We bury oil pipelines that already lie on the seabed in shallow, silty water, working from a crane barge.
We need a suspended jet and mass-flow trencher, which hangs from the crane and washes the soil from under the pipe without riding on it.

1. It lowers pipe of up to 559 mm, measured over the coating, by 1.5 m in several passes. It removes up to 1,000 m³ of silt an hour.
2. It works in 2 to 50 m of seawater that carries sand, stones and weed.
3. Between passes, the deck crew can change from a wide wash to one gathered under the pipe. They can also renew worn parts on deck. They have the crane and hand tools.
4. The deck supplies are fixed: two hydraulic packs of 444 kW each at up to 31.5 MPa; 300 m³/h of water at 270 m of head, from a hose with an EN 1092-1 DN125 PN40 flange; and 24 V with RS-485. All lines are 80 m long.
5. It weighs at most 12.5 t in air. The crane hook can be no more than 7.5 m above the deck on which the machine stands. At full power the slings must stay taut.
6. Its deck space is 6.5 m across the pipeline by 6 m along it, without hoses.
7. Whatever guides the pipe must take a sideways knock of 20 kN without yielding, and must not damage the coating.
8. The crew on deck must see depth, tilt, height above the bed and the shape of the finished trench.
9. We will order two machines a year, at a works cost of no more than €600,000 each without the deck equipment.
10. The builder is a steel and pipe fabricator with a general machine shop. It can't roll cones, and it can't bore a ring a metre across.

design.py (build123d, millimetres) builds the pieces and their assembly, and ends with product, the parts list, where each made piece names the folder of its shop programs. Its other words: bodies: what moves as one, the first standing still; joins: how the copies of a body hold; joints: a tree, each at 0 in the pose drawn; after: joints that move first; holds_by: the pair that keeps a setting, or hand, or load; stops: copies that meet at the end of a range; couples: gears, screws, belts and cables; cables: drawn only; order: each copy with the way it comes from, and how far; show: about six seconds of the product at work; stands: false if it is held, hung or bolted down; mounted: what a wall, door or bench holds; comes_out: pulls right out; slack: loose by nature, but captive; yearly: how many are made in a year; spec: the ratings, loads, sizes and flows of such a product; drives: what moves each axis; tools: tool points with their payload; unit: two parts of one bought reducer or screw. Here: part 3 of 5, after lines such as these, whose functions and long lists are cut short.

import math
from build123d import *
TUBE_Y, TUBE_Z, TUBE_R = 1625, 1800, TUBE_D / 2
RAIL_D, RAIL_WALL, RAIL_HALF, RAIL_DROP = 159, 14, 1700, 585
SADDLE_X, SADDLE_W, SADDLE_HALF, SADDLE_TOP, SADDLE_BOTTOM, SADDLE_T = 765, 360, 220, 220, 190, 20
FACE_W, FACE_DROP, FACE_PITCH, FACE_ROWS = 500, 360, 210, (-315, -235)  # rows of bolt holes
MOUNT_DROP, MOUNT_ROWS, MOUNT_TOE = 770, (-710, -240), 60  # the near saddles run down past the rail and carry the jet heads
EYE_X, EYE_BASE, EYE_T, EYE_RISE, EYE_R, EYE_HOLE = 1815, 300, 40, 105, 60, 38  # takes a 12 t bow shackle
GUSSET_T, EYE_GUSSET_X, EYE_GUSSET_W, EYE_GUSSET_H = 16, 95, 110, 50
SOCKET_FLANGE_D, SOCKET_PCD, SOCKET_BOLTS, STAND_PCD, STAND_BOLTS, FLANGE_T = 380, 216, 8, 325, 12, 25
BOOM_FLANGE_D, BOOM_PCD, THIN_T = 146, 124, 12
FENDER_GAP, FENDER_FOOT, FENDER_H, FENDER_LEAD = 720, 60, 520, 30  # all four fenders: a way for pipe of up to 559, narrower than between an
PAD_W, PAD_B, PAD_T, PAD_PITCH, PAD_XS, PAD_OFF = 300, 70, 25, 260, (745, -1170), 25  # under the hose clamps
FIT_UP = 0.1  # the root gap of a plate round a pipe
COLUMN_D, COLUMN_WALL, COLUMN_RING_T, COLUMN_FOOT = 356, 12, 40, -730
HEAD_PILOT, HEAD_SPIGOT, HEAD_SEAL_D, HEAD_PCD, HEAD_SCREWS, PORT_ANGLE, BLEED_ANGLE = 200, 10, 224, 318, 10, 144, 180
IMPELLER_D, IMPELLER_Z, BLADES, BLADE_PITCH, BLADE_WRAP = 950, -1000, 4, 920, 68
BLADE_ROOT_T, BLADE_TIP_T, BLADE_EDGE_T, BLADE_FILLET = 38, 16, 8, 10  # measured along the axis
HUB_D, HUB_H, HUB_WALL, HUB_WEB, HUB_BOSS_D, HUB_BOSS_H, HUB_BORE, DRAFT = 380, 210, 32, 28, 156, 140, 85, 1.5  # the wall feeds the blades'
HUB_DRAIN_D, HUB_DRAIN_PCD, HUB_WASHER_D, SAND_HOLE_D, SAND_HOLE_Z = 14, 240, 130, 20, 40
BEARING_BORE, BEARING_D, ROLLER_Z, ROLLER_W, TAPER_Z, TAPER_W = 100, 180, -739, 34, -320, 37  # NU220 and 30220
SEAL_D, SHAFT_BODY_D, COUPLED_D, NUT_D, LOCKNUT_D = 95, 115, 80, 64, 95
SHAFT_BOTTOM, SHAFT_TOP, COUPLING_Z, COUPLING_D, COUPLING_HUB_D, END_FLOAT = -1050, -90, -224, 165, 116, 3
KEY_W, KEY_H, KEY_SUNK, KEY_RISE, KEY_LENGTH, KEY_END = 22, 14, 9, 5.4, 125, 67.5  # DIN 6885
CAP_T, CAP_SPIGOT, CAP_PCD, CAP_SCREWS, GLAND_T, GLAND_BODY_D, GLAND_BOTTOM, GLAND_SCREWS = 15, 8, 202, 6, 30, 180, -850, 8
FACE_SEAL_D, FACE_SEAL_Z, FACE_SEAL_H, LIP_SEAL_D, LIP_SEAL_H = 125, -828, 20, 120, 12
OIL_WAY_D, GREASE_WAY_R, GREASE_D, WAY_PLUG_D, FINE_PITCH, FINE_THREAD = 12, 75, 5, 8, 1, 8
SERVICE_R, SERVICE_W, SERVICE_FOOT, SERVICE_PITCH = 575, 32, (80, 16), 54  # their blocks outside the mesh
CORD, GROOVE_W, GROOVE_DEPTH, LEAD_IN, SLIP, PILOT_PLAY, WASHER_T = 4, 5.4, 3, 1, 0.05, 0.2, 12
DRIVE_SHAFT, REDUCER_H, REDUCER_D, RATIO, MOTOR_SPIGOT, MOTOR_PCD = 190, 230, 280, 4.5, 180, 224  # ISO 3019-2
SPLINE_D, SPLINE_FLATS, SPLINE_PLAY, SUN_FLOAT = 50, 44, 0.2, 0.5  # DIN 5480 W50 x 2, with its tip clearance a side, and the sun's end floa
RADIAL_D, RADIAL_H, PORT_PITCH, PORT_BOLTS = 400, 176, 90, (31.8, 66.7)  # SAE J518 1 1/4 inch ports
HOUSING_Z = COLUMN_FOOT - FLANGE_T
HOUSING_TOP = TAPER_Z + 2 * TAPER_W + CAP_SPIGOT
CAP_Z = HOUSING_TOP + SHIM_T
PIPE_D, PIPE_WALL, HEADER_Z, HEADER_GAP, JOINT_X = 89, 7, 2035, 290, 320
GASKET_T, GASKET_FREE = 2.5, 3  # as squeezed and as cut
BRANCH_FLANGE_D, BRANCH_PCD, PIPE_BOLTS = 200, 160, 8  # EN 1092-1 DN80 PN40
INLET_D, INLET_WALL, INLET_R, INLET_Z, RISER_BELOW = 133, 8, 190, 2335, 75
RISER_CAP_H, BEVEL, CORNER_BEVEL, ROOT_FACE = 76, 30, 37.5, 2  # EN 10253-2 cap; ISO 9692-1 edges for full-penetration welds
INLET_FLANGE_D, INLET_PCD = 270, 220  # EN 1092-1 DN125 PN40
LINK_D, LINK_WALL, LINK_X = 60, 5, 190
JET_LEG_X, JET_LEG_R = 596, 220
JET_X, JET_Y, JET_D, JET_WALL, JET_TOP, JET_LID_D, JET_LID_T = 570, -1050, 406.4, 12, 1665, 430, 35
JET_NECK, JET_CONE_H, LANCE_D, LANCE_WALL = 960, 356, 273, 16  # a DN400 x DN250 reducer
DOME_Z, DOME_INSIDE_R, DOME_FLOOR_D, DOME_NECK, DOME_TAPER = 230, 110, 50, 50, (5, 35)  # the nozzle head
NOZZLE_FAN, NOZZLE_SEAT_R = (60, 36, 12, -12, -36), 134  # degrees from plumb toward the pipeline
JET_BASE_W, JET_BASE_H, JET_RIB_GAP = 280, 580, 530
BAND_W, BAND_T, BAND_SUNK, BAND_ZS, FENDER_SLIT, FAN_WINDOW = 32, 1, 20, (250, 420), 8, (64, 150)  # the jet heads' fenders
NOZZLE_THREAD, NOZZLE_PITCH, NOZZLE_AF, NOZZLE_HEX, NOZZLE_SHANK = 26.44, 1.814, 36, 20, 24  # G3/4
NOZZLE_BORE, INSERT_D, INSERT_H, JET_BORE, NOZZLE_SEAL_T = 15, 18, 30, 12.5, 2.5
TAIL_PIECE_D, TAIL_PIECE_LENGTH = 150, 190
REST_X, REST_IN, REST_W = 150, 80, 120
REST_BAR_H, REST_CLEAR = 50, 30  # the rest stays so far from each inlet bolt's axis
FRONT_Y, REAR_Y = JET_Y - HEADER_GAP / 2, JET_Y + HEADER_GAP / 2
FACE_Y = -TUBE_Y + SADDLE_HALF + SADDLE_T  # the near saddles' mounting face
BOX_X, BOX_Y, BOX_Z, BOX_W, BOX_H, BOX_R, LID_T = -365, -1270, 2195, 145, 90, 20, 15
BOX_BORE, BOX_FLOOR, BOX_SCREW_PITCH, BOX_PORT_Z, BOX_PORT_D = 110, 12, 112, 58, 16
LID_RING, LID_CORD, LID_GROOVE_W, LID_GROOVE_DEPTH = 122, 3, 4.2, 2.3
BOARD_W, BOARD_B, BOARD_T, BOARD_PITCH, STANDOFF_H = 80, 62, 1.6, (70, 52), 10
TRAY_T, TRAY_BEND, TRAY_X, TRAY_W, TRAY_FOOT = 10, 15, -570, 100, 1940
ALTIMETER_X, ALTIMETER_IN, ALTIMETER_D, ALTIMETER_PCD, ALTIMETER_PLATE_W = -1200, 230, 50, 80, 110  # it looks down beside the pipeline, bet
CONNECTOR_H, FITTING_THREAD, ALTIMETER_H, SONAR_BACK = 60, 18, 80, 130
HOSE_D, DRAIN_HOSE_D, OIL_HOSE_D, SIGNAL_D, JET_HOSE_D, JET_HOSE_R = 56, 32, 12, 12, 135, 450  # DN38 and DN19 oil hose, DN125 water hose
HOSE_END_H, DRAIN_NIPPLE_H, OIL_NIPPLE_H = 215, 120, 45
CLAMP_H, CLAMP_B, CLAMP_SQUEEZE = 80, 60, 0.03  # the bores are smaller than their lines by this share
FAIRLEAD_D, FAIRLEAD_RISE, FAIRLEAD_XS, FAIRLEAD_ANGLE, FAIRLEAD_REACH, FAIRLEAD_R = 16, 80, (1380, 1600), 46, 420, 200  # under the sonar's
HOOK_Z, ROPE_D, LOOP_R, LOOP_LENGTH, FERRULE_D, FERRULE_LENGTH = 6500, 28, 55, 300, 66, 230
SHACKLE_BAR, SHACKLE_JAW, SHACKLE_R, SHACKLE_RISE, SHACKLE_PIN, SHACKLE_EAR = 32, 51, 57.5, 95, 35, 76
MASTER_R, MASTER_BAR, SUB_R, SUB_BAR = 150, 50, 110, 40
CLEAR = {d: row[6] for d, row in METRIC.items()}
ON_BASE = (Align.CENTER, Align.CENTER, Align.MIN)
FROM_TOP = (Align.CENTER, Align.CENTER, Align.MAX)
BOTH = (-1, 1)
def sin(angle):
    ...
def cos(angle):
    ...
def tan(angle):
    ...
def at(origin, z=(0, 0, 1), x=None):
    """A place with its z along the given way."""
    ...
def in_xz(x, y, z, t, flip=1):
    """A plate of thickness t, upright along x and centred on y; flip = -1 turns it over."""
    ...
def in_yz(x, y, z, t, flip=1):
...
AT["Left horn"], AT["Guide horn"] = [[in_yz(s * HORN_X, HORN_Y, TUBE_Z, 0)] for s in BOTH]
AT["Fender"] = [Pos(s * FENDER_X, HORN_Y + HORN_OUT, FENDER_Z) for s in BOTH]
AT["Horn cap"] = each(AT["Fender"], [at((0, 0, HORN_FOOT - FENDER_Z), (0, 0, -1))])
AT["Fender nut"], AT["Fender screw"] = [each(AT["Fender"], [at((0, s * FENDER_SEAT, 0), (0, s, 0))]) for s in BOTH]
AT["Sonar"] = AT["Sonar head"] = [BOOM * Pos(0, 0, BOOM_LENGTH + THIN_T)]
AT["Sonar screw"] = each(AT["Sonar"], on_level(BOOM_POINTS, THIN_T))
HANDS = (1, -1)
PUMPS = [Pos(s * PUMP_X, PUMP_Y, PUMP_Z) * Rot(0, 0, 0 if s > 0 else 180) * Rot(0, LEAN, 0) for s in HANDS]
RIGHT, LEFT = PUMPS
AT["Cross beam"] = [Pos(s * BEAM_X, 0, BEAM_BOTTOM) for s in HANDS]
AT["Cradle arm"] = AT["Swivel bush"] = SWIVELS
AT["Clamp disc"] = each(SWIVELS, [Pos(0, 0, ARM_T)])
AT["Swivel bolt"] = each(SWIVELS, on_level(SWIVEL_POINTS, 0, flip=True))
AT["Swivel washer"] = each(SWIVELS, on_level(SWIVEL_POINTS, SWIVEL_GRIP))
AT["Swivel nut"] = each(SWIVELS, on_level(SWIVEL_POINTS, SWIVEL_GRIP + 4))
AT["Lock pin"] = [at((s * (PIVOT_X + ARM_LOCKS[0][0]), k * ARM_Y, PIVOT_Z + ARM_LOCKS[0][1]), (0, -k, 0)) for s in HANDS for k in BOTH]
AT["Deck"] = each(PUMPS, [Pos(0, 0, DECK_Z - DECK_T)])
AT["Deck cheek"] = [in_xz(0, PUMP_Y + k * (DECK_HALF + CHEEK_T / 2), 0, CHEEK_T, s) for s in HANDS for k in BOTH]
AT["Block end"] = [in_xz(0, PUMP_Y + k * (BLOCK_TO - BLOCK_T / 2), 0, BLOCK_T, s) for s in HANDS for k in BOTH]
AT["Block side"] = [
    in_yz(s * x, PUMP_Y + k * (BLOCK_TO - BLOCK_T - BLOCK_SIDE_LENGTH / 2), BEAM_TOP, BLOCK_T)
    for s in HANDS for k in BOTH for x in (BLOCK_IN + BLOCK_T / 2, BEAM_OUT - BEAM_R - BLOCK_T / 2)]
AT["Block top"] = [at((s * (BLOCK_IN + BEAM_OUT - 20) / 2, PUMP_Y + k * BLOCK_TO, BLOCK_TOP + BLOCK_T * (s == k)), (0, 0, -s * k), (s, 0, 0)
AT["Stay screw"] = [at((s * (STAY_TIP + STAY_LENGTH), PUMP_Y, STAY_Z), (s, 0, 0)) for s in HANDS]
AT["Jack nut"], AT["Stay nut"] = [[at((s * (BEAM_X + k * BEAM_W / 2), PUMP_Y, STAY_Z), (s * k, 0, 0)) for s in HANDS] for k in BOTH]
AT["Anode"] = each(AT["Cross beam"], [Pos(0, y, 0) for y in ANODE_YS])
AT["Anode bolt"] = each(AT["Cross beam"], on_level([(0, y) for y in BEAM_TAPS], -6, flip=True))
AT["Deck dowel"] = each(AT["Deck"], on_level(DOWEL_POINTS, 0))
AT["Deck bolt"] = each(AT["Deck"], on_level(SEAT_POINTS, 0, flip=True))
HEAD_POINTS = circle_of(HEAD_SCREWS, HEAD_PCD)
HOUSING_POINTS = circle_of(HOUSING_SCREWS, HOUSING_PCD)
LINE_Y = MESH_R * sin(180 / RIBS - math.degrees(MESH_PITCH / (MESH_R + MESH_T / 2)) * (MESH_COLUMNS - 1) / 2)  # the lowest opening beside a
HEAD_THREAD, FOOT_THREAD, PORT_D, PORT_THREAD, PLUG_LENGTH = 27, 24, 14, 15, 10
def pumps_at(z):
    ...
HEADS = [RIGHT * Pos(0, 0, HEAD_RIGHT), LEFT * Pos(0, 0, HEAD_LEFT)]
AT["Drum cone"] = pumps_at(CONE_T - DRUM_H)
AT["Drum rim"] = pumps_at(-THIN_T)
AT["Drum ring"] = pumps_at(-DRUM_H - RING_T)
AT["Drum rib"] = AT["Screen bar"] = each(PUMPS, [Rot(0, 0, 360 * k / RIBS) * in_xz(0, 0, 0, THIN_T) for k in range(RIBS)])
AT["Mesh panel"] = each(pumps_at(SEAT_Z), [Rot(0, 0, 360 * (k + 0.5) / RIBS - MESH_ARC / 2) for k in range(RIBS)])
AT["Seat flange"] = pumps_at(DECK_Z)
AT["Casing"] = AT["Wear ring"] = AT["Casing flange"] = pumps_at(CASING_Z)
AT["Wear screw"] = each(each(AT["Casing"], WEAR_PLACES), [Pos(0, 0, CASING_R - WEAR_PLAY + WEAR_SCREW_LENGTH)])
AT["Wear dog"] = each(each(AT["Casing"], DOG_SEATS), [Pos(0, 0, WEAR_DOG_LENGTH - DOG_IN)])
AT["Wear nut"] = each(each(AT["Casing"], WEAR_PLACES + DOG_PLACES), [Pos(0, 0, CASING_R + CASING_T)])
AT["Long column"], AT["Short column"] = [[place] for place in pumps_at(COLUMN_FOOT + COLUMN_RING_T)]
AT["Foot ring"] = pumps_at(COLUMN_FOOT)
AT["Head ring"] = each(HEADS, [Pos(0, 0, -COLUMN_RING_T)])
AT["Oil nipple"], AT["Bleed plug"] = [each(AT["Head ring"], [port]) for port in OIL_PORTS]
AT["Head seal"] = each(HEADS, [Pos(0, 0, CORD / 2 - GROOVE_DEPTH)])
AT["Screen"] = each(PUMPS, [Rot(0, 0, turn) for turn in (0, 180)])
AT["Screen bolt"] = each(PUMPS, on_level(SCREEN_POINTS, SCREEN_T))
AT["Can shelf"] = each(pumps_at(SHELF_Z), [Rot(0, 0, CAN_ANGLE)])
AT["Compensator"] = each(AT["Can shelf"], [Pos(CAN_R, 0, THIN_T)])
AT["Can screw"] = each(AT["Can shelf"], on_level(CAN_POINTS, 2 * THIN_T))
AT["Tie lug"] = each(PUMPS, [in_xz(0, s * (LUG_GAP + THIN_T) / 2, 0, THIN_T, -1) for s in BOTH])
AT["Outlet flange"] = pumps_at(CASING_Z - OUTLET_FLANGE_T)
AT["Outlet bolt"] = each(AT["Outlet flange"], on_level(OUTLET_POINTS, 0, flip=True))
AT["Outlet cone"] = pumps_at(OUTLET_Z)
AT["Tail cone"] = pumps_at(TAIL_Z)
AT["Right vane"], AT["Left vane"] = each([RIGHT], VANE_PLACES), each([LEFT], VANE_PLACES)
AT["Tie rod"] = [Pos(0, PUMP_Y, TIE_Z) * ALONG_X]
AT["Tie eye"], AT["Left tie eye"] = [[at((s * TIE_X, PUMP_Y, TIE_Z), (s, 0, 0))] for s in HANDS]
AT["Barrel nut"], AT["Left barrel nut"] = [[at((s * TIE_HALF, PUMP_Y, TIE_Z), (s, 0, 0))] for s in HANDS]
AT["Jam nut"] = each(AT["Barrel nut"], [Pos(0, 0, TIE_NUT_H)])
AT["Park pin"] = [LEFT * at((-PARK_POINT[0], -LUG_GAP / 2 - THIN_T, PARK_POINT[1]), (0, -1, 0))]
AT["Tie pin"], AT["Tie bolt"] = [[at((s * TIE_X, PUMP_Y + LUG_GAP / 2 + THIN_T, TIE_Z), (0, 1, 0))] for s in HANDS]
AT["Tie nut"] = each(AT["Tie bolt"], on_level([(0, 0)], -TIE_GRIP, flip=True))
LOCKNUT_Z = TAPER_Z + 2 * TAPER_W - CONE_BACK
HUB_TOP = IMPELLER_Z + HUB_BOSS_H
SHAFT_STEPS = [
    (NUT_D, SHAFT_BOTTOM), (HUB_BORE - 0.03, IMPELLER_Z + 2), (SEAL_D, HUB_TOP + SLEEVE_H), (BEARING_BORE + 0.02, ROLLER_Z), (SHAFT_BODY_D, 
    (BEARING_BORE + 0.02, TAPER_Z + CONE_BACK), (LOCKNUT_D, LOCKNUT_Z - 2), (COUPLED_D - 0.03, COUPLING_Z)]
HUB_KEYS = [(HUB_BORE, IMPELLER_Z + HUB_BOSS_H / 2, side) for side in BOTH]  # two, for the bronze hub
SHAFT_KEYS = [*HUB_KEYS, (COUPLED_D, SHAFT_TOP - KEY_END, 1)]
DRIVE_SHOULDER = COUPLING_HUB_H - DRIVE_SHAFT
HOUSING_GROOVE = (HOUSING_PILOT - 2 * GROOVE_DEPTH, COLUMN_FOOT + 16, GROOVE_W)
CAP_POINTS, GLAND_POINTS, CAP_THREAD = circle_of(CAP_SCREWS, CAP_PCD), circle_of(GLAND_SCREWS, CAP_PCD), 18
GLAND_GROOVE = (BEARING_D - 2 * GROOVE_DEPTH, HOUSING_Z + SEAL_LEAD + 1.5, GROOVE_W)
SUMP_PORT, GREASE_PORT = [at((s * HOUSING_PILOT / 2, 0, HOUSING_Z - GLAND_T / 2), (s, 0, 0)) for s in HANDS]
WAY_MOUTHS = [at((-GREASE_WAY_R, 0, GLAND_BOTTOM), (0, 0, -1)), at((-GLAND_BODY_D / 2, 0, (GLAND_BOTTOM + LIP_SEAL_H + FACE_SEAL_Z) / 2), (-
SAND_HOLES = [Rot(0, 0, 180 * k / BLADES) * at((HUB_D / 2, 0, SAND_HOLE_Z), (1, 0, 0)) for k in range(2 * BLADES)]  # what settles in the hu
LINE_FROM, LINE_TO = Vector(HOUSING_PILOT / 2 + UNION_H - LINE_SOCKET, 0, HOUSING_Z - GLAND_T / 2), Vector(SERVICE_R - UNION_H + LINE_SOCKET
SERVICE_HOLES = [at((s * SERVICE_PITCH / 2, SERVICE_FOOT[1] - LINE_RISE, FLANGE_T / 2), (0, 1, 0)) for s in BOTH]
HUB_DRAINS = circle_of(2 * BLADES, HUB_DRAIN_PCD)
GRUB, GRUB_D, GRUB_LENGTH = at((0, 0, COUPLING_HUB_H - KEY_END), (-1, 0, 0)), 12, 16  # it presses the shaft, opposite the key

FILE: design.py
def blade_sections():
    """Radial sections of a helical blade, thickest in the middle and at the root."""
    root, tip, wires = HUB_D / 2 - HUB_WALL / 2, IMPELLER_D / 2 + 5, []
    for k in range(9):
        turn, full = BLADE_WRAP * (k / 8 - 0.5), 1 - (k / 4 - 1) ** 2
        z = HUB_H / 2 + BLADE_PITCH * turn / 360
        half = [(BLADE_EDGE_T + (t - BLADE_EDGE_T) * full) / 2 for t in (BLADE_ROOT_T, BLADE_TIP_T)]
        corners = [(root, z - half[0]), (tip, z - half[1]), (tip, z + half[1]), (root, z + half[0])]
        wires.append(Face(Wire.make_polygon([(r * cos(turn), r * sin(turn), h) for r, h in corners])))
    return wires


def hub_section(bore, stock=0):
    """The cup-shaped hub, with draft; stock lies on the faces that are machined."""
    lean, inner = tan(DRAFT), HUB_D / 2 - HUB_WALL
    boss_top, seat = HUB_BOSS_H + stock, [(HUB_WASHER_D / 2, -stock), (HUB_WASHER_D / 2 + stock, 0)] if stock else []
    with BuildSketch(Plane.XZ) as half:
        Polygon(
            (bore / 2, -stock), *seat, (HUB_D / 2, 0), (HUB_D / 2 - HUB_H * lean, HUB_H), (inner, HUB_H), (inner - (HUB_H - HUB_WEB) * lean, HUB_WEB),
            (HUB_BOSS_D / 2 + (HUB_BOSS_H - HUB_WEB) * lean, HUB_WEB), (HUB_BOSS_D / 2 - stock * lean, boss_top), (bore / 2, boss_top), align=None)
        fillet([v for v in half.vertices() if abs(v.Y - HUB_WEB) < 0.01], 12)
    return half.sketch


def impeller_casting(bore, stock=0):
    with BuildPart() as blade:
        loft(blade_sections())
        Cylinder(IMPELLER_D / 2 + stock, HUB_H, align=ON_BASE, mode=Mode.INTERSECT)
    with BuildPart() as casting:
        revolve(hub_section(bore, stock), Axis.Z)
        with PolarLocations(0, BLADES):
            add(blade.part)
        fillet(casting.edges(Select.NEW), BLADE_FILLET)
    return casting.part


def make_right_impeller():
    """It turns anticlockwise, seen from above; its tips are machined, and it is balanced to G6.3."""
    with BuildPart() as impeller:
        add(impeller_casting(HUB_BORE))
        with Locations((0, 0, HUB_BOSS_H - LEAD_IN)):
            Cone(HUB_BORE / 2, HUB_BORE / 2 + LEAD_IN, LEAD_IN, align=ON_BASE, mode=Mode.SUBTRACT)
        hub_keyways(HUB_BORE, HUB_BOSS_H, len(HUB_KEYS))
        with Locations(*HUB_DRAINS):
            Hole(HUB_DRAIN_D / 2)
        with Locations(*SAND_HOLES):
            Cylinder(SAND_HOLE_D / 2, 2 * HUB_WALL, align=FROM_TOP, mode=Mode.SUBTRACT)
    return impeller.part


def make_left_impeller():
    with BuildPart() as impeller:
        add(make_right_impeller())
        mirror(about=Plane.XZ, mode=Mode.REPLACE)
    return impeller.part


def make_hub_washer():
    return ring_plate(HUB_WASHER_D, NUT_D + 0.4, WASHER_T)


def key_place(d, z, side=1):
    return Rot(0, 0, 90 - 90 * side) * Pos(d / 2 - KEY_SUNK, 0, z)


AT["Pump shaft"] = AT["Bearing housing"] = AT["Bearing cap"] = AT["Seal housing"] = PUMPS
AT["Bearing shim"] = pumps_at(HOUSING_TOP)
AT["Long coupling"], AT["Coupling"] = [RIGHT], [LEFT]
AT["Coupling hub"] = [hub for pump, head in zip(PUMPS, HEADS) for hub in (pump * Pos(0, 0, COUPLING_Z), head * Pos(0, 0, DRIVE_SHOULDER) * Rot(180, 0, 0))]
AT["Set screw"] = each(AT["Coupling hub"], [GRUB * Pos(0, 0, SHAFT_STEPS[-1][0] / 2 + GRUB_LENGTH)])
AT["Hub key"] = each(PUMPS, [key_place(*seat) for seat in HUB_KEYS])
AT["Coupling key"] = [key for pump, head in zip(PUMPS, HEADS) for key in (pump * key_place(*SHAFT_KEYS[-1]), head * key_place(COUPLED_D, KEY_END - DRIVE_SHAFT))]
AT["Roller outer"] = AT["Roller inner"] = pumps_at(ROLLER_Z)
AT["Taper cup"] = AT["Taper cone"] = each(PUMPS, [Pos(0, 0, TAPER_Z), Pos(0, 0, TAPER_Z + 2 * TAPER_W) * Rot(180, 0, 0)])
AT["Locknut"] = pumps_at(LOCKNUT_Z)
AT["Seal seat"] = AT["Seal head"] = pumps_at(FACE_SEAL_Z)
AT["Lip seal"] = pumps_at(GLAND_BOTTOM)
AT["Seal sleeve"] = pumps_at(HUB_TOP)
AT["Way plug"] = each(PUMPS, WAY_MOUTHS)
AT["Service line"] = each(PUMPS, [Rot(0, 0, turn) for turn in (0, 180)])
AT["Service block"] = each(AT["Service line"], [at((SERVICE_R, LINE_Y, LINE_TO.Z), (1, 0, 0))])
AT["Gland union"], AT["Block union"] = each(PUMPS, [SUMP_PORT, GREASE_PORT]), each(AT["Service block"], [Rot(180, 0, 0)])
AT["Service screw"] = each(AT["Service block"], SERVICE_HOLES)
AT["Sump plug"], AT["Grease nipple"] = [each(AT["Service block"][k::2], [Pos(0, 0, FLANGE_T)]) for k in range(2)]
AT["Housing ring"] = pumps_at(HOUSING_GROOVE[1] + GROOVE_W / 2)
AT["Gland ring"] = pumps_at(GLAND_GROOVE[1] + GROOVE_W / 2)
AT["Housing screw"] = each(PUMPS, on_level(HOUSING_POINTS, HOUSING_Z, flip=True))
AT["Cap screw"] = each(PUMPS, on_level(CAP_POINTS, CAP_Z + CAP_T))
AT["Gland screw"] = each(PUMPS, on_level(GLAND_POINTS, HOUSING_Z - GLAND_T, flip=True))
AT["Right impeller"], AT["Left impeller"] = [[place] for place in pumps_at(IMPELLER_Z)]
AT["Hub washer"] = pumps_at(IMPELLER_Z - WASHER_T)
AT["Hub nut"] = each(AT["Hub washer"], [Rot(180, 0, 0)])

# ================================================================ drives; each origin is the middle of its mounting face
DRIVE_STEPS = [(COUPLED_D - 0.03, -DRIVE_SHAFT), (SEAL_D, DRIVE_SHOULDER)]
MOTOR_POINTS = circle_of(4, MOTOR_PCD)
PORT_POINTS = [(i * PORT_BOLTS[0] / 2, j * PORT_BOLTS[1] / 2) for i in BOTH for j in BOTH]
VALVE_BLOCK = (190, 110, 130)  # it holds the anti-cavitation valves
RADIAL_PORTS = Rot(0, 0, -18) * Pos(0, -110, RADIAL_H + 105) * Rot(110, 0, 0)  # the middle of the port face, z outward
AXIAL_PORTS = Pos(-120, 60, 290) * Rot(0, 0, 180) * Rot(127, 0, 0)
MAIN_PORTS = [Pos(s * PORT_PITCH / 2, 0, 0) for s in BOTH]
REDUCER_WAYS, REDUCER_PORT = circle_of(2, 150, 0), Rot(0, 0, BLEED_ANGLE) * at((REDUCER_D / 2, 0, 140), (1, 0, 0))
DRAIN_PORT, DRAIN_D, PORT_DEPTH = Pos(-VALVE_BLOCK[0] / 2 - 22, 0, -80), 22, 20

def valve_block(face):
    """The port block of the current motor."""
    with Locations(face):
        Box(*VALVE_BLOCK, align=FROM_TOP)
        with Locations(DRAIN_PORT):
            Box(46, 46, 50, align=FROM_TOP)
            Cylinder(DRAIN_D / 2, PORT_DEPTH, align=FROM_TOP, mode=Mode.SUBTRACT)
        with Locations(*MAIN_PORTS):
            Cylinder(16, 50, align=FROM_TOP, mode=Mode.SUBTRACT)
            with Locations(*PORT_POINTS):
                Cylinder(12 / 2, PORT_DEPTH + 4, align=FROM_TOP, mode=Mode.SUBTRACT)


def make_radial_motor():
    with BuildPart() as motor:
        revolve(section(
            [(HEAD_PILOT / 2 - 2, -HEAD_SPIGOT), (HEAD_PILOT / 2 - SLIP, 2 - HEAD_SPIGOT), (HEAD_PILOT / 2 - SLIP, 0), (COLUMN_D / 2, 0), (RADIAL_D / 2, 25), (RADIAL_D / 2, RADIAL_H - 14),
             (RADIAL_D / 2 - 14, RADIAL_H), (135, RADIAL_H), (120, RADIAL_H + 40), (95, RADIAL_H + 40), (95, RADIAL_H + 150), (80, RADIAL_H + 165)],
            [(SEAL_D / 2 + SLIP, -HEAD_SPIGOT), (SEAL_D / 2 + SLIP, 40), (140, 40), (140, 140), (0, 140), (0, RADIAL_H + 165)]), Axis.Z)
        with Locations(*HEAD_POINTS):
            Hole(CLEAR[16] / 2)
        valve_block(RADIAL_PORTS)
    return motor.part


def make_radial_rotor():
    with BuildPart() as rotor:
        revolve(section(stepped([*DRIVE_STEPS, (276, 40.1)], 139.9)), Axis.Z)
        keyway(COUPLED_D, KEY_END - DRIVE_SHAFT)
    return rotor.part


def make_reducer_case():
    """It has no output seal: two ways through its foot open it to the column, whose oil and compensator it shares, and it is bled at its own plug."""
    with BuildPart() as case:
        revolve(section(
            stepped([(HEAD_PILOT - 2 * SLIP, -HEAD_SPIGOT), (COLUMN_D, 0), (REDUCER_D - 10, 26), (REDUCER_D, 70), (REDUCER_D - 10, 160)], REDUCER_H, lead=2),
            stepped([(SEAL_D + 2 * SLIP, -HEAD_SPIGOT), (236, 50), (80 + 2 * SLIP, 150), (MOTOR_SPIGOT, REDUCER_H - 12)], REDUCER_H, bore=True, lead=0)), Axis.Z)
        with Locations(*HEAD_POINTS):
            Hole(CLEAR[16] / 2)
        blind_threads(on_level(MOTOR_POINTS, REDUCER_H), 16, HEAD_THREAD)
        with Locations(*on_level(REDUCER_WAYS, -HEAD_SPIGOT, flip=True)):
            Hole(OIL_WAY_D / 2, REDUCER_H / 2)
        with Locations(REDUCER_PORT):
            Hole(PORT_D / 2, REDUCER_D / 4)
    return case.part


def make_reducer_carrier():
    with BuildPart() as carrier:
        revolve(section(stepped([*DRIVE_STEPS, (220, 60.1)], 149.9)), Axis.Z)
        with Locations((0, 0, 90)):
            Cylinder(33, 70, align=ON_BASE, mode=Mode.SUBTRACT)
        keyway(COUPLED_D, KEY_END - DRIVE_SHAFT)
    return carrier.part


def make_reducer_sun():
    """It floats on the motor's W50 spline, so that the planets centre it; the spline is drawn as two flats"""
    with BuildPart() as sun:
        revolve(section(stepped([(64, 90.1), (80, 150.5)], REDUCER_H - 12 - SUN_FLOAT)), Axis.Z)
        with BuildSketch(Plane.XY.offset(REDUCER_H - 70)):
            Circle(SPLINE_D / 2 + SPLINE_PLAY)
            Rectangle(2 * SPLINE_D, SPLINE_FLATS + 2 * SPLINE_PLAY, mode=Mode.INTERSECT)
        extrude(amount=70, mode=Mode.SUBTRACT)
    return sun.part


def make_axial_motor():
    knee = (0, 0, 130)
    barrel = Pos(*knee) * Rot(0, 0, 225) * Rot(0, 50, 0)
    with BuildPart() as motor:
        with BuildSketch():
            RectangleRounded(200, 200, 22)
            with Locations(*MOTOR_POINTS):
                Circle(CLEAR[16] / 2, mode=Mode.SUBTRACT)
        extrude(amount=22)
        revolve(section([(MOTOR_SPIGOT / 2 - 1, -10), (MOTOR_SPIGOT / 2 - SLIP, -9), (MOTOR_SPIGOT / 2 - SLIP, knee[2])]), Axis.Z)
        with Locations(knee):
            Sphere(106)
        with Locations(barrel):
            add(turned([(102, 0), (102, 170), (90, 190), (90, 245), (76, 260)]))
        valve_block(AXIAL_PORTS)
        revolve(section(stepped([(60 + 2 * SLIP, -10), (130, 40)], 110, lead=0)), Axis.Z, mode=Mode.SUBTRACT)
    return motor.part


def make_axial_rotor():
    with BuildPart() as rotor:
        revolve(section(stepped([(60, -12), (128, 40.1)], 109.9)), Axis.Z)
        with BuildSketch(Plane.XY.offset(-68)):
            Circle(SPLINE_D / 2)
            Rectangle(2 * SPLINE_D, SPLINE_FLATS, mode=Mode.INTERSECT)
        extrude(amount=56)
    return rotor.part


def make_hose_end():
    """SAE J518 code 62 flange, with the stem and crimped sleeve of the next larger hose, DN38."""
    with BuildPart() as end:
        with BuildSketch():
            RectangleRounded(78, 95, 18)
            with Locations(*PORT_POINTS):
                Circle(CLEAR[12] / 2, mode=Mode.SUBTRACT)
        extrude(amount=25)
        revolve(section([(22, 25), (22, 90), (33, 100), (33, HOSE_END_H - 5), (30, HOSE_END_H)]), Axis.Z)
        Hole(16)
    return end.part


AT["Radial motor"] = AT["Radial rotor"] = HEADS[:1]
AT["Radial screw"] = each(HEADS[:1], on_level(HEAD_POINTS, RADIAL_H))
AT["Reducer case"] = AT["Reducer carrier"] = AT["Reducer sun"] = HEADS[1:]
AT["Reducer plug"] = each(HEADS[1:], [REDUCER_PORT])
AT["Reducer screw"] = each(HEADS[1:], on_level(HEAD_POINTS, 26))
AT["Axial motor"] = AT["Axial rotor"] = [HEADS[1] * Pos(0, 0, REDUCER_H)]
AT["Axial bolt"] = each(AT["Axial motor"], on_level(MOTOR_POINTS, 22))
PORT_FACES = [HEADS[0] * RADIAL_PORTS, AT["Axial motor"][0] * AXIAL_PORTS]
AT["Hose end"] = each(PORT_FACES, MAIN_PORTS)
AT["Port screw"] = each(AT["Hose end"], on_level(PORT_POINTS, 25))
AT["Drain nipple"] = each(PORT_FACES, [DRAIN_PORT])

# ================================================================ jet system; the right head comes first
BRANCH_POINTS, INLET_POINTS = circle_of(PIPE_BOLTS, BRANCH_PCD), circle_of(PIPE_BOLTS, INLET_PCD)
PIPE_BORE, INLET_BORE, LINK_BORE = PIPE_D - 2 * PIPE_WALL, INLET_D - 2 * INLET_WALL, LINK_D - 2 * LINK_WALL
HEADER_END = JOINT_X - GASKET_T / 2 - FLANGE_T
JET_LEG_CORNERS = [(JOINT_X + GASKET_T / 2 + FLANGE_T, HEADER_Z), (JET_LEG_X, HEADER_Z), (JET_LEG_X, JET_TOP + JET_LID_T)]
NOZZLE_SEATS = [Rot(0, angle, 0) * at((0, 0, -NOZZLE_SEAT_R), (0, 0, -1)) for angle in NOZZLE_FAN]  # z outward
JET_BASE_X, JET_BASE_Z = SADDLE_X - FACE_PITCH / 2, TUBE_Z + sum(MOUNT_ROWS) / 2
JET_BASE_POINTS = [(i * FACE_PITCH / 2, TUBE_Z + z - JET_BASE_Z) for i in BOTH for z in MOUNT_ROWS]
LANCE_H, JET_FENDER_D = JET_NECK - JET_CONE_H - DOME_Z - DOME_NECK, 2 * JET_X - FENDER_GAP
FRONT_HOLES, REAR_HOLES = [(LINK_X, (1, 0, 0), LINK_BORE)], [(s * LINK_X, (1, 0, 0), LINK_BORE) for s in BOTH]
RISER_HOLES = [(0, (s, 0, 0), PIPE_BORE) for s in BOTH]
REST_H = INLET_Z - TAIL_PIECE_D / 2 - FIT_UP - SADDLE_T - TUBE_Z
RISER_TOP = INLET_Z - INLET_R - HEADER_Z
SHELL_WALLS = bevelled(JET_D, JET_WALL, 0, JET_TOP - JET_NECK, CORNER_BEVEL)
LANCE_WALLS, RISER_WALLS = bevelled(LANCE_D, LANCE_WALL, 0, LANCE_H), bevelled(INLET_D, INLET_WALL, -RISER_BELOW, RISER_TOP)
DOME_OUTSIDE = [(0, -LANCE_D / 2), (LANCE_D / 2, 0), *weld_edge(LANCE_D, LANCE_WALL, DOME_NECK, 1)]  # each starts with an arc about the origin
DOME_INSIDE = [
    (DOME_FLOOR_D / 2, -math.sqrt(DOME_INSIDE_R**2 - (DOME_FLOOR_D / 2) ** 2)),
    *[(DOME_INSIDE_R, z) for z in (0, DOME_TAPER[0])], *[(LANCE_D / 2 - LANCE_WALL, z) for z in (DOME_TAPER[1], DOME_NECK)]]
LINK_ENDS = (cope_start(LINK_D, PIPE_D / 2), HEADER_GAP - cope_start(LINK_D, PIPE_D / 2))
LINK_COPES = [(0, PIPE_D / 2), (HEADER_GAP, PIPE_D / 2)]
NOZZLE_OUTSIDE = stepped([(NOZZLE_AF - 2, -NOZZLE_HEX - 12), (NOZZLE_AF + 10, -NOZZLE_HEX), (NOZZLE_THREAD, 0)], NOZZLE_SHANK)
NOZZLE_INSIDE = stepped([(NOZZLE_BORE, -NOZZLE_HEX - 12), (INSERT_D, -NOZZLE_HEX - 8)], NOZZLE_SHANK, bore=True, lead=0)
NOZZLE_RELIEF = (NOZZLE_THREAD - 3, 0, 4)


def make_jet_shell():
    return turned(*SHELL_WALLS)


def make_jet_cone():
    """It hangs under z = 0."""
    rows = [(LANCE_D, LANCE_WALL, -JET_CONE_H), (LANCE_D, LANCE_WALL, 30 - JET_CONE_H), (JET_D, JET_WALL, -30), (JET_D, JET_WALL, 0)]
    return turned([*weld_edge(*rows[0], -1), *[(d / 2, z) for d, wall, z in rows[1:-1]], *weld_edge(*rows[-1], 1)], [(d / 2 - wall, z) for d, wall, z in rows])


def make_jet_lance():
    return turned(*LANCE_WALLS)


def make_jet_fender():
    """A slit sleeve that two sunk bands draw tight on the lance; its foot is a skirt round the nozzles, with a window on each side for the fan."""
    bore, root = LANCE_D / 2 - FIT_UP, JET_FENDER_D - 2 * BAND_SUNK
    with BuildPart() as fender:
        revolve(section(stepped([(JET_FENDER_D, 0)], FENDER_H, lead=FENDER_LEAD), [(bore + FENDER_LEAD, 0), (bore, 2 * FENDER_LEAD), (bore, FENDER_H)]), Axis.Z)
        for z in BAND_ZS:
            revolve(section([(JET_FENDER_D, z - 1), (JET_FENDER_D, z + BAND_W + 1)], [(root / 2, z - 1), (root / 2, z + BAND_W + 1)]), Axis.Z, mode=Mode.SUBTRACT)
        Box(JET_FENDER_D, FENDER_SLIT, FENDER_H, align=(Align.MIN, Align.CENTER, Align.MIN), mode=Mode.SUBTRACT)
        with BuildSketch(Plane.YZ):
            SlotOverall(2 * FAN_WINDOW[1], FAN_WINDOW[0], rotation=90)
        extrude(amount=JET_FENDER_D, both=True, mode=Mode.SUBTRACT)
    return fender.part


def make_fender_band():
    inner = JET_FENDER_D / 2 - BAND_SUNK - FIT_UP
    with BuildPart() as band:
        with BuildSketch():
            Circle(inner + BAND_T)
            with Locations((0, inner)):
                Rectangle(30, 10)  # the buckle
            Circle(inner, mode=Mode.SUBTRACT)
        extrude(amount=BAND_W)
    return band.part


def make_jet_lid():
    return ring_plate(JET_LID_D, 0, JET_LID_T, ([(JET_LEG_X - JET_X, s * HEADER_GAP / 2) for s in BOTH], PIPE_BORE))


def make_nozzle_head():
    """A dome with a neck of the lance's own section, butt-welded to it; the origin is the dome's centre. Its five jets meet the bed from 170 to 740 off the pipeline's
    centre, and the innermost jets of the two heads cross 100 under the pipe, after 39 bores and with 68 kPa."""
    with BuildPart() as head:
        with BuildSketch(Plane.XZ):
            with BuildLine():
                RadiusArc(*DOME_OUTSIDE[:2], -LANCE_D / 2)
                Polyline(*DOME_OUTSIDE[1:], *DOME_INSIDE[:0:-1])
                RadiusArc(*DOME_INSIDE[:2], -DOME_INSIDE_R)
                Polyline(DOME_INSIDE[0], *[(r, -DOME_INSIDE_R) for r in (DOME_FLOOR_D / 2, 0)], DOME_OUTSIDE[0])
            make_face()
        revolve(axis=Axis.Z)
        with Locations(*NOZZLE_SEATS):
            Cylinder(NOZZLE_AF, NOZZLE_HEX, align=ON_BASE, mode=Mode.SUBTRACT)  # a flat for the seal
            Hole(NOZZLE_THREAD / 2, 2 * NOZZLE_SHANK)
    return head.part


def make_nozzle():
    with BuildPart() as nozzle:
        revolve(section(NOZZLE_OUTSIDE, NOZZLE_INSIDE), Axis.Z)
        with BuildSketch():
            RegularPolygon(NOZZLE_AF / 2, 6, major_radius=False)
        extrude(amount=2 * NOZZLE_SHANK, both=True, mode=Mode.INTERSECT)
        revolve(section([(15, 0), (15, NOZZLE_RELIEF[2])], [(NOZZLE_RELIEF[0] / 2, 0), (NOZZLE_RELIEF[0] / 2, NOZZLE_RELIEF[2])]), Axis.Z, mode=Mode.SUBTRACT)
    return nozzle.part


def make_nozzle_insert():
    return turned(stepped([(INSERT_D - 0.05, 0)], INSERT_H, lead=0.5), [(JET_BORE / 2, 0), (JET_BORE / 2, 12), (INSERT_D / 2 - 1, INSERT_H)])


def make_jet_rib():
    """The origin is the jet head's axis."""
    base, left, right = FACE_Y + FLANGE_T - JET_Y, JET_BASE_X - JET_BASE_W / 2 - JET_X, JET_BASE_X + JET_BASE_W / 2 - JET_X
    with BuildPart() as rib:
        with BuildSketch():
            Polygon((left, base), (right, base), (right, -60), (0, -60), (-160, -100), (-160, -160), align=None)
            Circle(JET_D / 2, mode=Mode.SUBTRACT)
        extrude(amount=GUSSET_T)
    return rib.part


def make_jet_base():
    with BuildPart() as base:
        with BuildSketch():
            RectangleRounded(JET_BASE_W, JET_BASE_H, 10)
        extrude(amount=FLANGE_T)
        with Locations(*JET_BASE_POINTS):
            Hole(20 / 2)
    return base.part


def make_jet_leg():
    return bent_pipe(PIPE_D, PIPE_WALL, JET_LEG_CORNERS, JET_LEG_R)


def make_branch_flange():
    return ring_plate(BRANCH_FLANGE_D, PIPE_BORE, FLANGE_T, (BRANCH_POINTS, CLEAR[16]))


def make_branch_gasket():
    return ring_plate(BRANCH_FLANGE_D, PIPE_BORE, GASKET_FREE, (BRANCH_POINTS, CLEAR[16]))


def make_front_header():
    return pipe(PIPE_D, PIPE_WALL, cope_start(PIPE_D, INLET_D / 2), HEADER_END, [(0, INLET_D / 2)], FRONT_HOLES)


def make_rear_header():
    return pipe(PIPE_D, PIPE_WALL, -HEADER_END, HEADER_END, holes=REAR_HOLES)


def make_link_pipe():
    return pipe(LINK_D, LINK_WALL, *LINK_ENDS, LINK_COPES)


def make_riser():
    with BuildPart() as riser:
        revolve(section(*RISER_WALLS), Axis.Z)
        Cylinder(PIPE_BORE / 2, 2 * INLET_D, rotation=(0, 90, 0), mode=Mode.SUBTRACT)
    return riser.part


def make_riser_cap():
    """A 2:1 ellipsoidal cap; it hangs under z = 0."""
    r, bore, knuckle = INLET_D / 2, INLET_BORE / 2, INLET_D / 4 - RISER_CAP_H
    with BuildPart() as cap:
        with BuildSketch(Plane.XZ):
            with Locations((0, knuckle)):
                Ellipse(r, r / 2)
                Ellipse(bore, r / 2 - INLET_WALL, mode=Mode.SUBTRACT)
                Rectangle(INLET_D, INLET_D, align=(Align.MIN, Align.MAX), mode=Mode.INTERSECT)
            Polygon((r, knuckle), *weld_edge(INLET_D, INLET_WALL, 0, 1), (bore, 0), (bore, knuckle), align=None)
        revolve(axis=Axis.Z)
    return cap.part


def make_inlet_flange():
    return ring_plate(INLET_FLANGE_D, INLET_BORE, FLANGE_T, (INLET_POINTS, CLEAR[24]))


def make_inlet_gasket():
    return ring_plate(INLET_FLANGE_D, INLET_BORE, GASKET_FREE, (INLET_POINTS, CLEAR[24]))


def make_hose_tail():
    with BuildPart() as tail:
        revolve(section(stepped([(INLET_FLANGE_D, 0), (INLET_D, FLANGE_T), (TAIL_PIECE_D, 80)], TAIL_PIECE_LENGTH, lead=2)), Axis.Z)
        Hole(INLET_BORE / 2)
        with Locations(*INLET_POINTS):
            Hole(CLEAR[24] / 2)
    return tail.part


def make_rest_post():
    """The origin is the main tube's axis."""
    with BuildPart() as post:
        with BuildSketch():
            with Locations((REST_IN, 0)):
                Rectangle(REST_W, REST_H, align=(Align.MIN, Align.MIN))
            Circle(TUBE_R, mode=Mode.SUBTRACT)
        extrude(amount=SADDLE_T)
    return post.part


def make_hose_rest():
    """The origin is the hose's axis. The bar passes under the two lowest inlet bolts and its horn rises between them, so that bolts and socket go straight past."""
    (bolt_x, bolt_z), top = min(INLET_POINTS, key=lambda point: point[1]), -TAIL_PIECE_D / 2 - FIT_UP
    with BuildPart() as rest:
        with BuildSketch() as outline:
            with Locations((0, bolt_z - REST_CLEAR)):
                Rectangle(2 * REST_X - SADDLE_T, REST_BAR_H, align=(Align.CENTER, Align.MAX))
                Rectangle(2 * (abs(bolt_x) - REST_CLEAR), top - bolt_z + REST_CLEAR, align=(Align.CENTER, Align.MIN))
            fillet(outline.vertices().group_by(Axis.Y)[1].sort_by(Axis.X)[1:-1], REST_CLEAR)
        extrude(amount=SADDLE_T)
    return rest.part


JOINTS = [at((s * JOINT_X, y, HEADER_Z), (s, 0, 0)) for s in HANDS for y in (FRONT_Y, REAR_Y)]  # z outward
INLET = at((0, FRONT_Y - INLET_R, INLET_Z), (0, -1, 0))
JET_HEADS = [Pos(s * JET_X, JET_Y, 0) * Rot(0, 0, 0 if s > 0 else 180) for s in HANDS]
AT["Jet shell"] = AT["Jet cone"] = each(JET_HEADS, [Pos(0, 0, JET_NECK)])
AT["Jet lid"], AT["Jet lance"], AT["Nozzle head"], AT["Jet fender"] = [each(JET_HEADS, [Pos(0, 0, z)]) for z in (JET_TOP, DOME_Z + DOME_NECK, DOME_Z, FENDER_FOOT)]
AT["Fender band"] = each(AT["Jet fender"], [Pos(0, 0, z) for z in BAND_ZS])
AT["Nozzle"] = AT["Nozzle seal"] = each(each(AT["Nozzle head"], NOZZLE_SEATS), on_level([(0, 0)], NOZZLE_SEAL_T, flip=True))
AT["Nozzle insert"] = each(AT["Nozzle"], [Pos(0, 0, NOZZLE_INSIDE[1][1])])
AT["Jet rib"] = [at((s * JET_X, JET_Y, JET_BASE_Z + k * JET_RIB_GAP / 2 - s * GUSSET_T / 2), (0, 0, s), (s, 0, 0)) for s in HANDS for k in BOTH]
AT["Jet base"] = [in_xz(s * JET_BASE_X, FACE_Y + FLANGE_T / 2, JET_BASE_Z, FLANGE_T) for s in HANDS]
AT["Jet bolt"] = each(AT["Jet base"], on_level(JET_BASE_POINTS, FLANGE_T + SADDLE_T))
AT["Jet leg"] = [in_xz(0, y, 0, 0, s) for s in HANDS for y in (FRONT_Y, REAR_Y)]
AT["Branch flange"] = each(JOINTS, [Pos(0, 0, -GASKET_T / 2 - FLANGE_T), Pos(0, 0, GASKET_T / 2)])
AT["Branch gasket"] = each(JOINTS, [Pos(0, 0, -GASKET_FREE / 2)])
AT["Branch bolt"] = each(JOINTS, on_level(BRANCH_POINTS, GASKET_T / 2 + FLANGE_T))
AT["Branch nut"] = each(JOINTS, on_level(BRANCH_POINTS, -GASKET_T / 2 - FLANGE_T, flip=True))
AT["Front header"] = [at((0, FRONT_Y, HEADER_Z), (s, 0, 0), (0, 1, 0)) for s in HANDS]
AT["Rear header"] = [at((0, REAR_Y, HEADER_Z), (1, 0, 0), (0, -1, 0))]
AT["Link pipe"] = [at((s * LINK_X, FRONT_Y, HEADER_Z), (0, 1, 0), (0, 0, 1)) for s in HANDS]
AT["Riser"] = [Pos(0, FRONT_Y, HEADER_Z)]
AT["Riser cap"] = [Pos(0, FRONT_Y, HEADER_Z - RISER_BELOW)]
AT["Inlet elbow"] = [Pos(0, FRONT_Y - INLET_R, INLET_Z) * Rot(0, 0, 90)]
AT["Inlet flange"] = [INLET]
AT["Inlet gasket"] = [INLET * Pos(0, 0, FLANGE_T + (GASKET_T - GASKET_FREE) / 2)]
AT["Hose tail"] = [INLET * Pos(0, 0, FLANGE_T + GASKET_T)]
AT["Inlet bolt"] = each([INLET], on_level(INLET_POINTS, 2 * FLANGE_T + GASKET_T))
AT["Inlet nut"] = each([INLET], on_level(INLET_POINTS, 0, flip=True))
AT["Rest post"] = [NEAR * in_yz(s * REST_X, 0, 0, SADDLE_T) for s in BOTH]
AT["Hose rest"] = [NEAR * in_xz(0, REST_IN + 1.5 * SADDLE_T, INLET_Z - TUBE_Z, SADDLE_T)]

# ================================================================ hose clamps, junction box and altimeter
CLAMP_BORES = [(-88, DRAIN_HOSE_D), (-35, HOSE_D), (35, HOSE_D), (88, SIGNAL_D)]
BOX_POINTS = [(i * BOX_SCREW_PITCH / 2, j * BOX_SCREW_PITCH / 2) for j in BOTH for i in BOTH]
BOARD_POINTS = [(i * BOARD_PITCH[0] / 2, j * BOARD_PITCH[1] / 2) for j in BOTH for i in BOTH]
BOX_PORTS = [Rot(0, 0, turn) * at((BOX_W / 2, 0, BOX_PORT_Z), (1, 0, 0)) for turn in (180, 270, 0)]  # umbilical, altimeter, depth
BOX_THREAD, BOARD_THREAD = 16, 6
ALTIMETER_POINTS = circle_of(4, ALTIMETER_PCD)
FAIRLEAD_CORNERS = [*[(x, 0) for x in FAIRLEAD_XS], (FAIRLEAD_XS[1] + FAIRLEAD_REACH * cos(FAIRLEAD_ANGLE), FAIRLEAD_REACH * sin(FAIRLEAD_ANGLE))]

TRAY_OUTLINE = [  # its level part, from the end of the bend and back
    (TRAY_X + TRAY_W / 2, FACE_Y + TRAY_T + TRAY_BEND), (TRAY_X + TRAY_W / 2, BOX_Y - BOX_W / 2), (BOX_X + BOX_W / 2, BOX_Y - BOX_W / 2), (BOX_X + BOX_W / 2, BOX_Y + BOX_W / 2),
    (BOX_X - BOX_W / 2, BOX_Y + BOX_W / 2), (TRAY_X - TRAY_W / 2, BOX_Y - 30), (TRAY_X - TRAY_W / 2, FACE_Y + TRAY_T + TRAY_BEND)]


def make_fairlead():
    """A rod welded along the near tube. The sonar's cable is tied on top of it, and so passes over the swivel, clear of all that the arm sweeps."""
    with BuildPart() as rod:
        with BuildLine() as centre:
            FilletPolyline(*FAIRLEAD_CORNERS, radius=FAIRLEAD_R)
        with BuildSketch(Plane.YZ.offset(FAIRLEAD_XS[0])):
            Circle(FAIRLEAD_D / 2)
        sweep(path=centre.wire())
    return rod.part


def make_clamp_pad():
    with BuildPart() as pad:
        with BuildSketch():
            RectangleRounded(PAD_W, PAD_B, 10)
        extrude(amount=PAD_T)
        with GridLocations(PAD_PITCH, 1, 2, 1):
            Hole(12 / 2)
    return pad.part


def make_hose_clamp():
    """One of two shells. They lie 1.7 apart on the big hoses until the screws draw them shut, which squeezes each line and can't crush it."""
    with BuildPart() as shell:
        with BuildSketch(Plane.XZ):
            Rectangle(PAD_W, CLAMP_H / 2, align=(Align.CENTER, Align.MIN))
            for x, d in CLAMP_BORES:
                with Locations((x, CLAMP_H / 2)):
                    Circle(d / 2 * (1 - CLAMP_SQUEEZE), mode=Mode.SUBTRACT)
        extrude(amount=CLAMP_B / 2, both=True)
        with GridLocations(PAD_PITCH, 1, 2, 1):
            Hole(CLEAR[12] / 2)
    return shell.part


def make_clamp_plate():
    with BuildPart() as plate:
        with BuildSketch():
            RectangleRounded(PAD_W, CLAMP_B, 10)
        extrude(amount=THIN_T)
        with GridLocations(PAD_PITCH, 1, 2, 1):
            Hole(CLEAR[12] / 2)
    return plate.part


def make_box_tray():
    """Drawn in the machine's x and y, with its underside at z = 0."""
    with BuildPart() as tray:
        with BuildSketch():
            Polygon(*TRAY_OUTLINE, align=None)
            with Locations(*[(BOX_X + x, BOX_Y + y) for x, y in BOX_POINTS[:2]]):
                Circle(CLEAR[8] / 2, mode=Mode.SUBTRACT)
        extrude(amount=TRAY_T, dir=(0, 0, 1))
        with BuildSketch(Plane.YZ.offset(TRAY_X - TRAY_W / 2)):
            with BuildLine():
                bend = JernArc((FACE_Y + TRAY_T + TRAY_BEND, 0), (-1, 0), TRAY_BEND, 90)
                Line(bend @ 1, (FACE_Y + TRAY_T, TRAY_FOOT - BOX_Z + TRAY_T))
                offset(amount=TRAY_T, side=Side.RIGHT)
            make_face()
        extrude(amount=TRAY_W, dir=(1, 0, 0))
    return tray.part


def make_junction_box():
    with BuildPart() as box:
        with BuildSketch():
            RectangleRounded(BOX_W, BOX_W, BOX_R)
        extrude(amount=BOX_H)
        with Locations((0, 0, BOX_FLOOR)):
            Cylinder(BOX_BORE / 2, BOX_H, align=ON_BASE, mode=Mode.SUBTRACT)
        with BuildSketch(Plane.XY.offset(BOX_H)):
            Circle((LID_RING + LID_CORD + LID_GROOVE_W) / 2)
            Circle((LID_RING + LID_CORD - LID_GROOVE_W) / 2, mode=Mode.SUBTRACT)
        extrude(amount=-LID_GROOVE_DEPTH, mode=Mode.SUBTRACT)
        blind_threads(on_level(BOX_POINTS, BOX_H) + on_level(BOX_POINTS[:2], 0, flip=True), 8, BOX_THREAD)
        blind_threads(on_level(BOARD_POINTS, BOX_FLOOR), 3, BOARD_THREAD)
        with Locations(*BOX_PORTS):  # M16 x 1.5
            Hole(BOX_PORT_D / 2, BOX_W / 3)
    return box.part


def make_box_lid():
    with BuildPart() as lid:
        with BuildSketch():
            RectangleRounded(BOX_W, BOX_W, BOX_R)
        extrude(amount=LID_T)
        with Locations(*on_level(BOX_POINTS, LID_T)):
            CounterBoreHole(CLEAR[8] / 2, 7.5, 8)
    return lid.part


def make_sensor_board():
    with BuildPart() as board:
        with BuildSketch():
            Rectangle(BOARD_W, BOARD_B)
            with Locations(*BOARD_POINTS):
                Circle(CLEAR[3] / 2, mode=Mode.SUBTRACT)
        extrude(amount=BOARD_T)
    return board.part


def make_board_spacer():
    return turned([(3, 0), (3, STANDOFF_H)], [(1.6, 0), (1.6, STANDOFF_H)])


def make_box_fitting(body_d, length):
    """A bulkhead connector with its keyed plug, or a sensor; the M16 thread points to -z."""
    with BuildPart() as fitting:
        revolve(section(stepped([(BOX_PORT_D, -FITTING_THREAD), (body_d, 0)], length)), Axis.Z)
        add(hexagon(body_d + 3, 10))
    return fitting.part


def make_altimeter_plate():
    with BuildPart() as plate:
        with BuildSketch():
            with Locations((0, -ALTIMETER_IN / 2 - 20)):
                Rectangle(ALTIMETER_PLATE_W, ALTIMETER_IN + 40)
            Circle(ALTIMETER_PLATE_W / 2)
        extrude(amount=THIN_T)
        Hole(ALTIMETER_D / 2 + 0.5)
        with Locations(*ALTIMETER_POINTS):
            Hole(8 / 2)
    return plate.part


def make_altimeter():
    with BuildPart() as altimeter:
        revolve(section(stepped([(ALTIMETER_D, -120), (100, 0), (ALTIMETER_D, THIN_T), (22, 40)], ALTIMETER_H)), Axis.Z)
        with Locations(*ALTIMETER_POINTS):
            Hole(CLEAR[8] / 2)
    return altimeter.part


BOX = Pos(BOX_X, BOX_Y, BOX_Z)
AT["Clamp pad"] = [NEAR * Pos(PAD_XS[0], -PAD_OFF, SADDLE_TOP), NEAR * Pos(PAD_XS[1], PAD_OFF, TUBE_R)]
AT["Hose clamp"] = each(AT["Clamp pad"], [Pos(0, 0, PAD_T), Pos(0, 0, PAD_T + CLAMP_H) * Rot(180, 0, 0)])
AT["Clamp plate"] = each(AT["Clamp pad"], [Pos(0, 0, PAD_T + CLAMP_H)])
AT["Clamp screw"] = each(AT["Clamp plate"], on_level([(s * PAD_PITCH / 2, 0) for s in BOTH], THIN_T))
AT["Fairlead"] = [NEAR * Pos(0, math.sqrt((TUBE_R + FAIRLEAD_D / 2) ** 2 - FAIRLEAD_RISE**2), FAIRLEAD_RISE)]
AT["Box tray"] = [Pos(0, 0, BOX_Z - TRAY_T)]
AT["Junction box"] = [BOX]
AT["Box lid"] = [BOX * Pos(0, 0, BOX_H)]
AT["Lid ring"] = [BOX * Pos(0, 0, BOX_H - LID_GROOVE_DEPTH + LID_CORD / 2)]
AT["Lid screw"] = each([BOX], on_level(BOX_POINTS, BOX_H + LID_T - 8))
AT["Box screw"] = each([BOX], on_level(BOX_POINTS[:2], -TRAY_T, flip=True))
AT["Board spacer"] = each([BOX], on_level(BOARD_POINTS, BOX_FLOOR))
AT["Sensor board"] = [BOX * Pos(0, 0, BOX_FLOOR + STANDOFF_H)]
AT["Board screw"] = each(AT["Sensor board"], on_level(BOARD_POINTS, BOARD_T))
AT["Connector"], AT["Depth sensor"] = each([BOX], BOX_PORTS[:2]), each([BOX], BOX_PORTS[2:])
AT["Altimeter plate"] = [NEAR * Pos(ALTIMETER_X, ALTIMETER_IN, -RAIL_DROP - RAIL_D / 2 - THIN_T)]
AT["Altimeter"] = each(AT["Altimeter plate"], [Pos(0, 0, THIN_T)])
AT["Altimeter screw"] = each(AT["Altimeter"], on_level(ALTIMETER_POINTS, THIN_T))

# ================================================================ four-leg bridle
EYE_Z = TUBE_Z + TUBE_R + EYE_RISE
SLING_LEAN = math.degrees(math.atan2(EYE_X, HOOK_Z - EYE_Z))
PIN_LIFT = (EYE_HOLE - SHACKLE_PIN) / 2  # the pin bears on the top of its hole
PIN_HALF = SHACKLE_JAW / 2 + SHACKLE_BAR + 2
SUB_DROP = MASTER_R - MASTER_BAR / 2 - SUB_BAR / 2 + SUB_R
SLING_RISE = math.hypot(EYE_X, HOOK_Z - EYE_Z) - PIN_LIFT - SHACKLE_RISE - SUB_DROP
SLING_SPLAY = math.degrees(math.atan2(TUBE_Y, SLING_RISE))
SLING_FROM = SHACKLE_R - (SHACKLE_BAR + ROPE_D) / 2
SLING_TO = math.hypot(TUBE_Y, SLING_RISE) - SUB_R + (SUB_BAR + ROPE_D) / 2


def make_shackle():
    """The origin is the pin, which lies along y."""
    waist = 18
    with BuildPart() as shackle:
        with BuildLine(Plane.YZ) as centre:
            bow = CenterArc((0, SHACKLE_RISE), SHACKLE_R, -waist, 180 + 2 * waist)
            PolarLine(bow @ 0, 50, -90 - waist)
            PolarLine(bow @ 1, 50, waist - 90)
        with BuildSketch(Plane(origin=centre.wire() @ 0, z_dir=centre.wire() % 0)):
            Circle(SHACKLE_BAR / 2)
        sweep(path=centre.wire())
        for y in (-SHACKLE_JAW / 2, PIN_HALF):
            with BuildSketch(Plane.XZ.offset(-y)):
                Circle(SHACKLE_EAR / 2)
            extrude(amount=PIN_HALF - SHACKLE_JAW / 2)
        Cylinder(SHACKLE_PIN / 2 + 0.05, 3 * PIN_HALF, rotation=(90, 0, 0), mode=Mode.SUBTRACT)
    return shackle.part


def make_shackle_pin():
    with BuildPart() as pin:
        add(hexagon(50, 20))
        revolve(section(stepped([(SHACKLE_PIN, -2 * PIN_HALF - 32)], 1)), Axis.Z)
    return pin.part


def make_sling():
    """A wire rope along z, with a soft eye and a pressed ferrule at each end."""
    middle, spread = (SLING_FROM + SLING_TO) / 2, 8.5
    with BuildPart() as sling:
        with BuildLine(Plane.XZ) as strand:
            bow = CenterArc((0, SLING_FROM + LOOP_R), LOOP_R, -90, 90 + spread)
            PolarLine(bow @ 1, LOOP_LENGTH - LOOP_R, 90 + spread)
        with BuildSketch(Plane.YZ):
            with Locations((0, SLING_FROM)):
                Circle(ROPE_D / 2)
        sweep(path=strand.wire())
        mirror(about=Plane.YZ)
        foot = SLING_FROM + LOOP_LENGTH - 10
        revolve(section([(FERRULE_D / 2 + 3, foot), (FERRULE_D / 2 + 3, foot + 25), (FERRULE_D / 2, foot + 40), (FERRULE_D / 2, foot + FERRULE_LENGTH - 30), (ROPE_D / 2, foot + FERRULE_LENGTH), (ROPE_D / 2, middle)]), Axis.Z)
        mirror(about=Plane.XY.offset(middle))
    return sling.part


def make_link(radius, bar):
    with BuildPart() as link:
        Torus(radius, bar / 2)
    return link.part


PULLS = [(s, k, Pos(s * EYE_X, k * TUBE_Y, EYE_Z) * Rot(0, -s * SLING_LEAN, 0) * Pos(0, 0, PIN_LIFT)) for s in HANDS for k in BOTH]
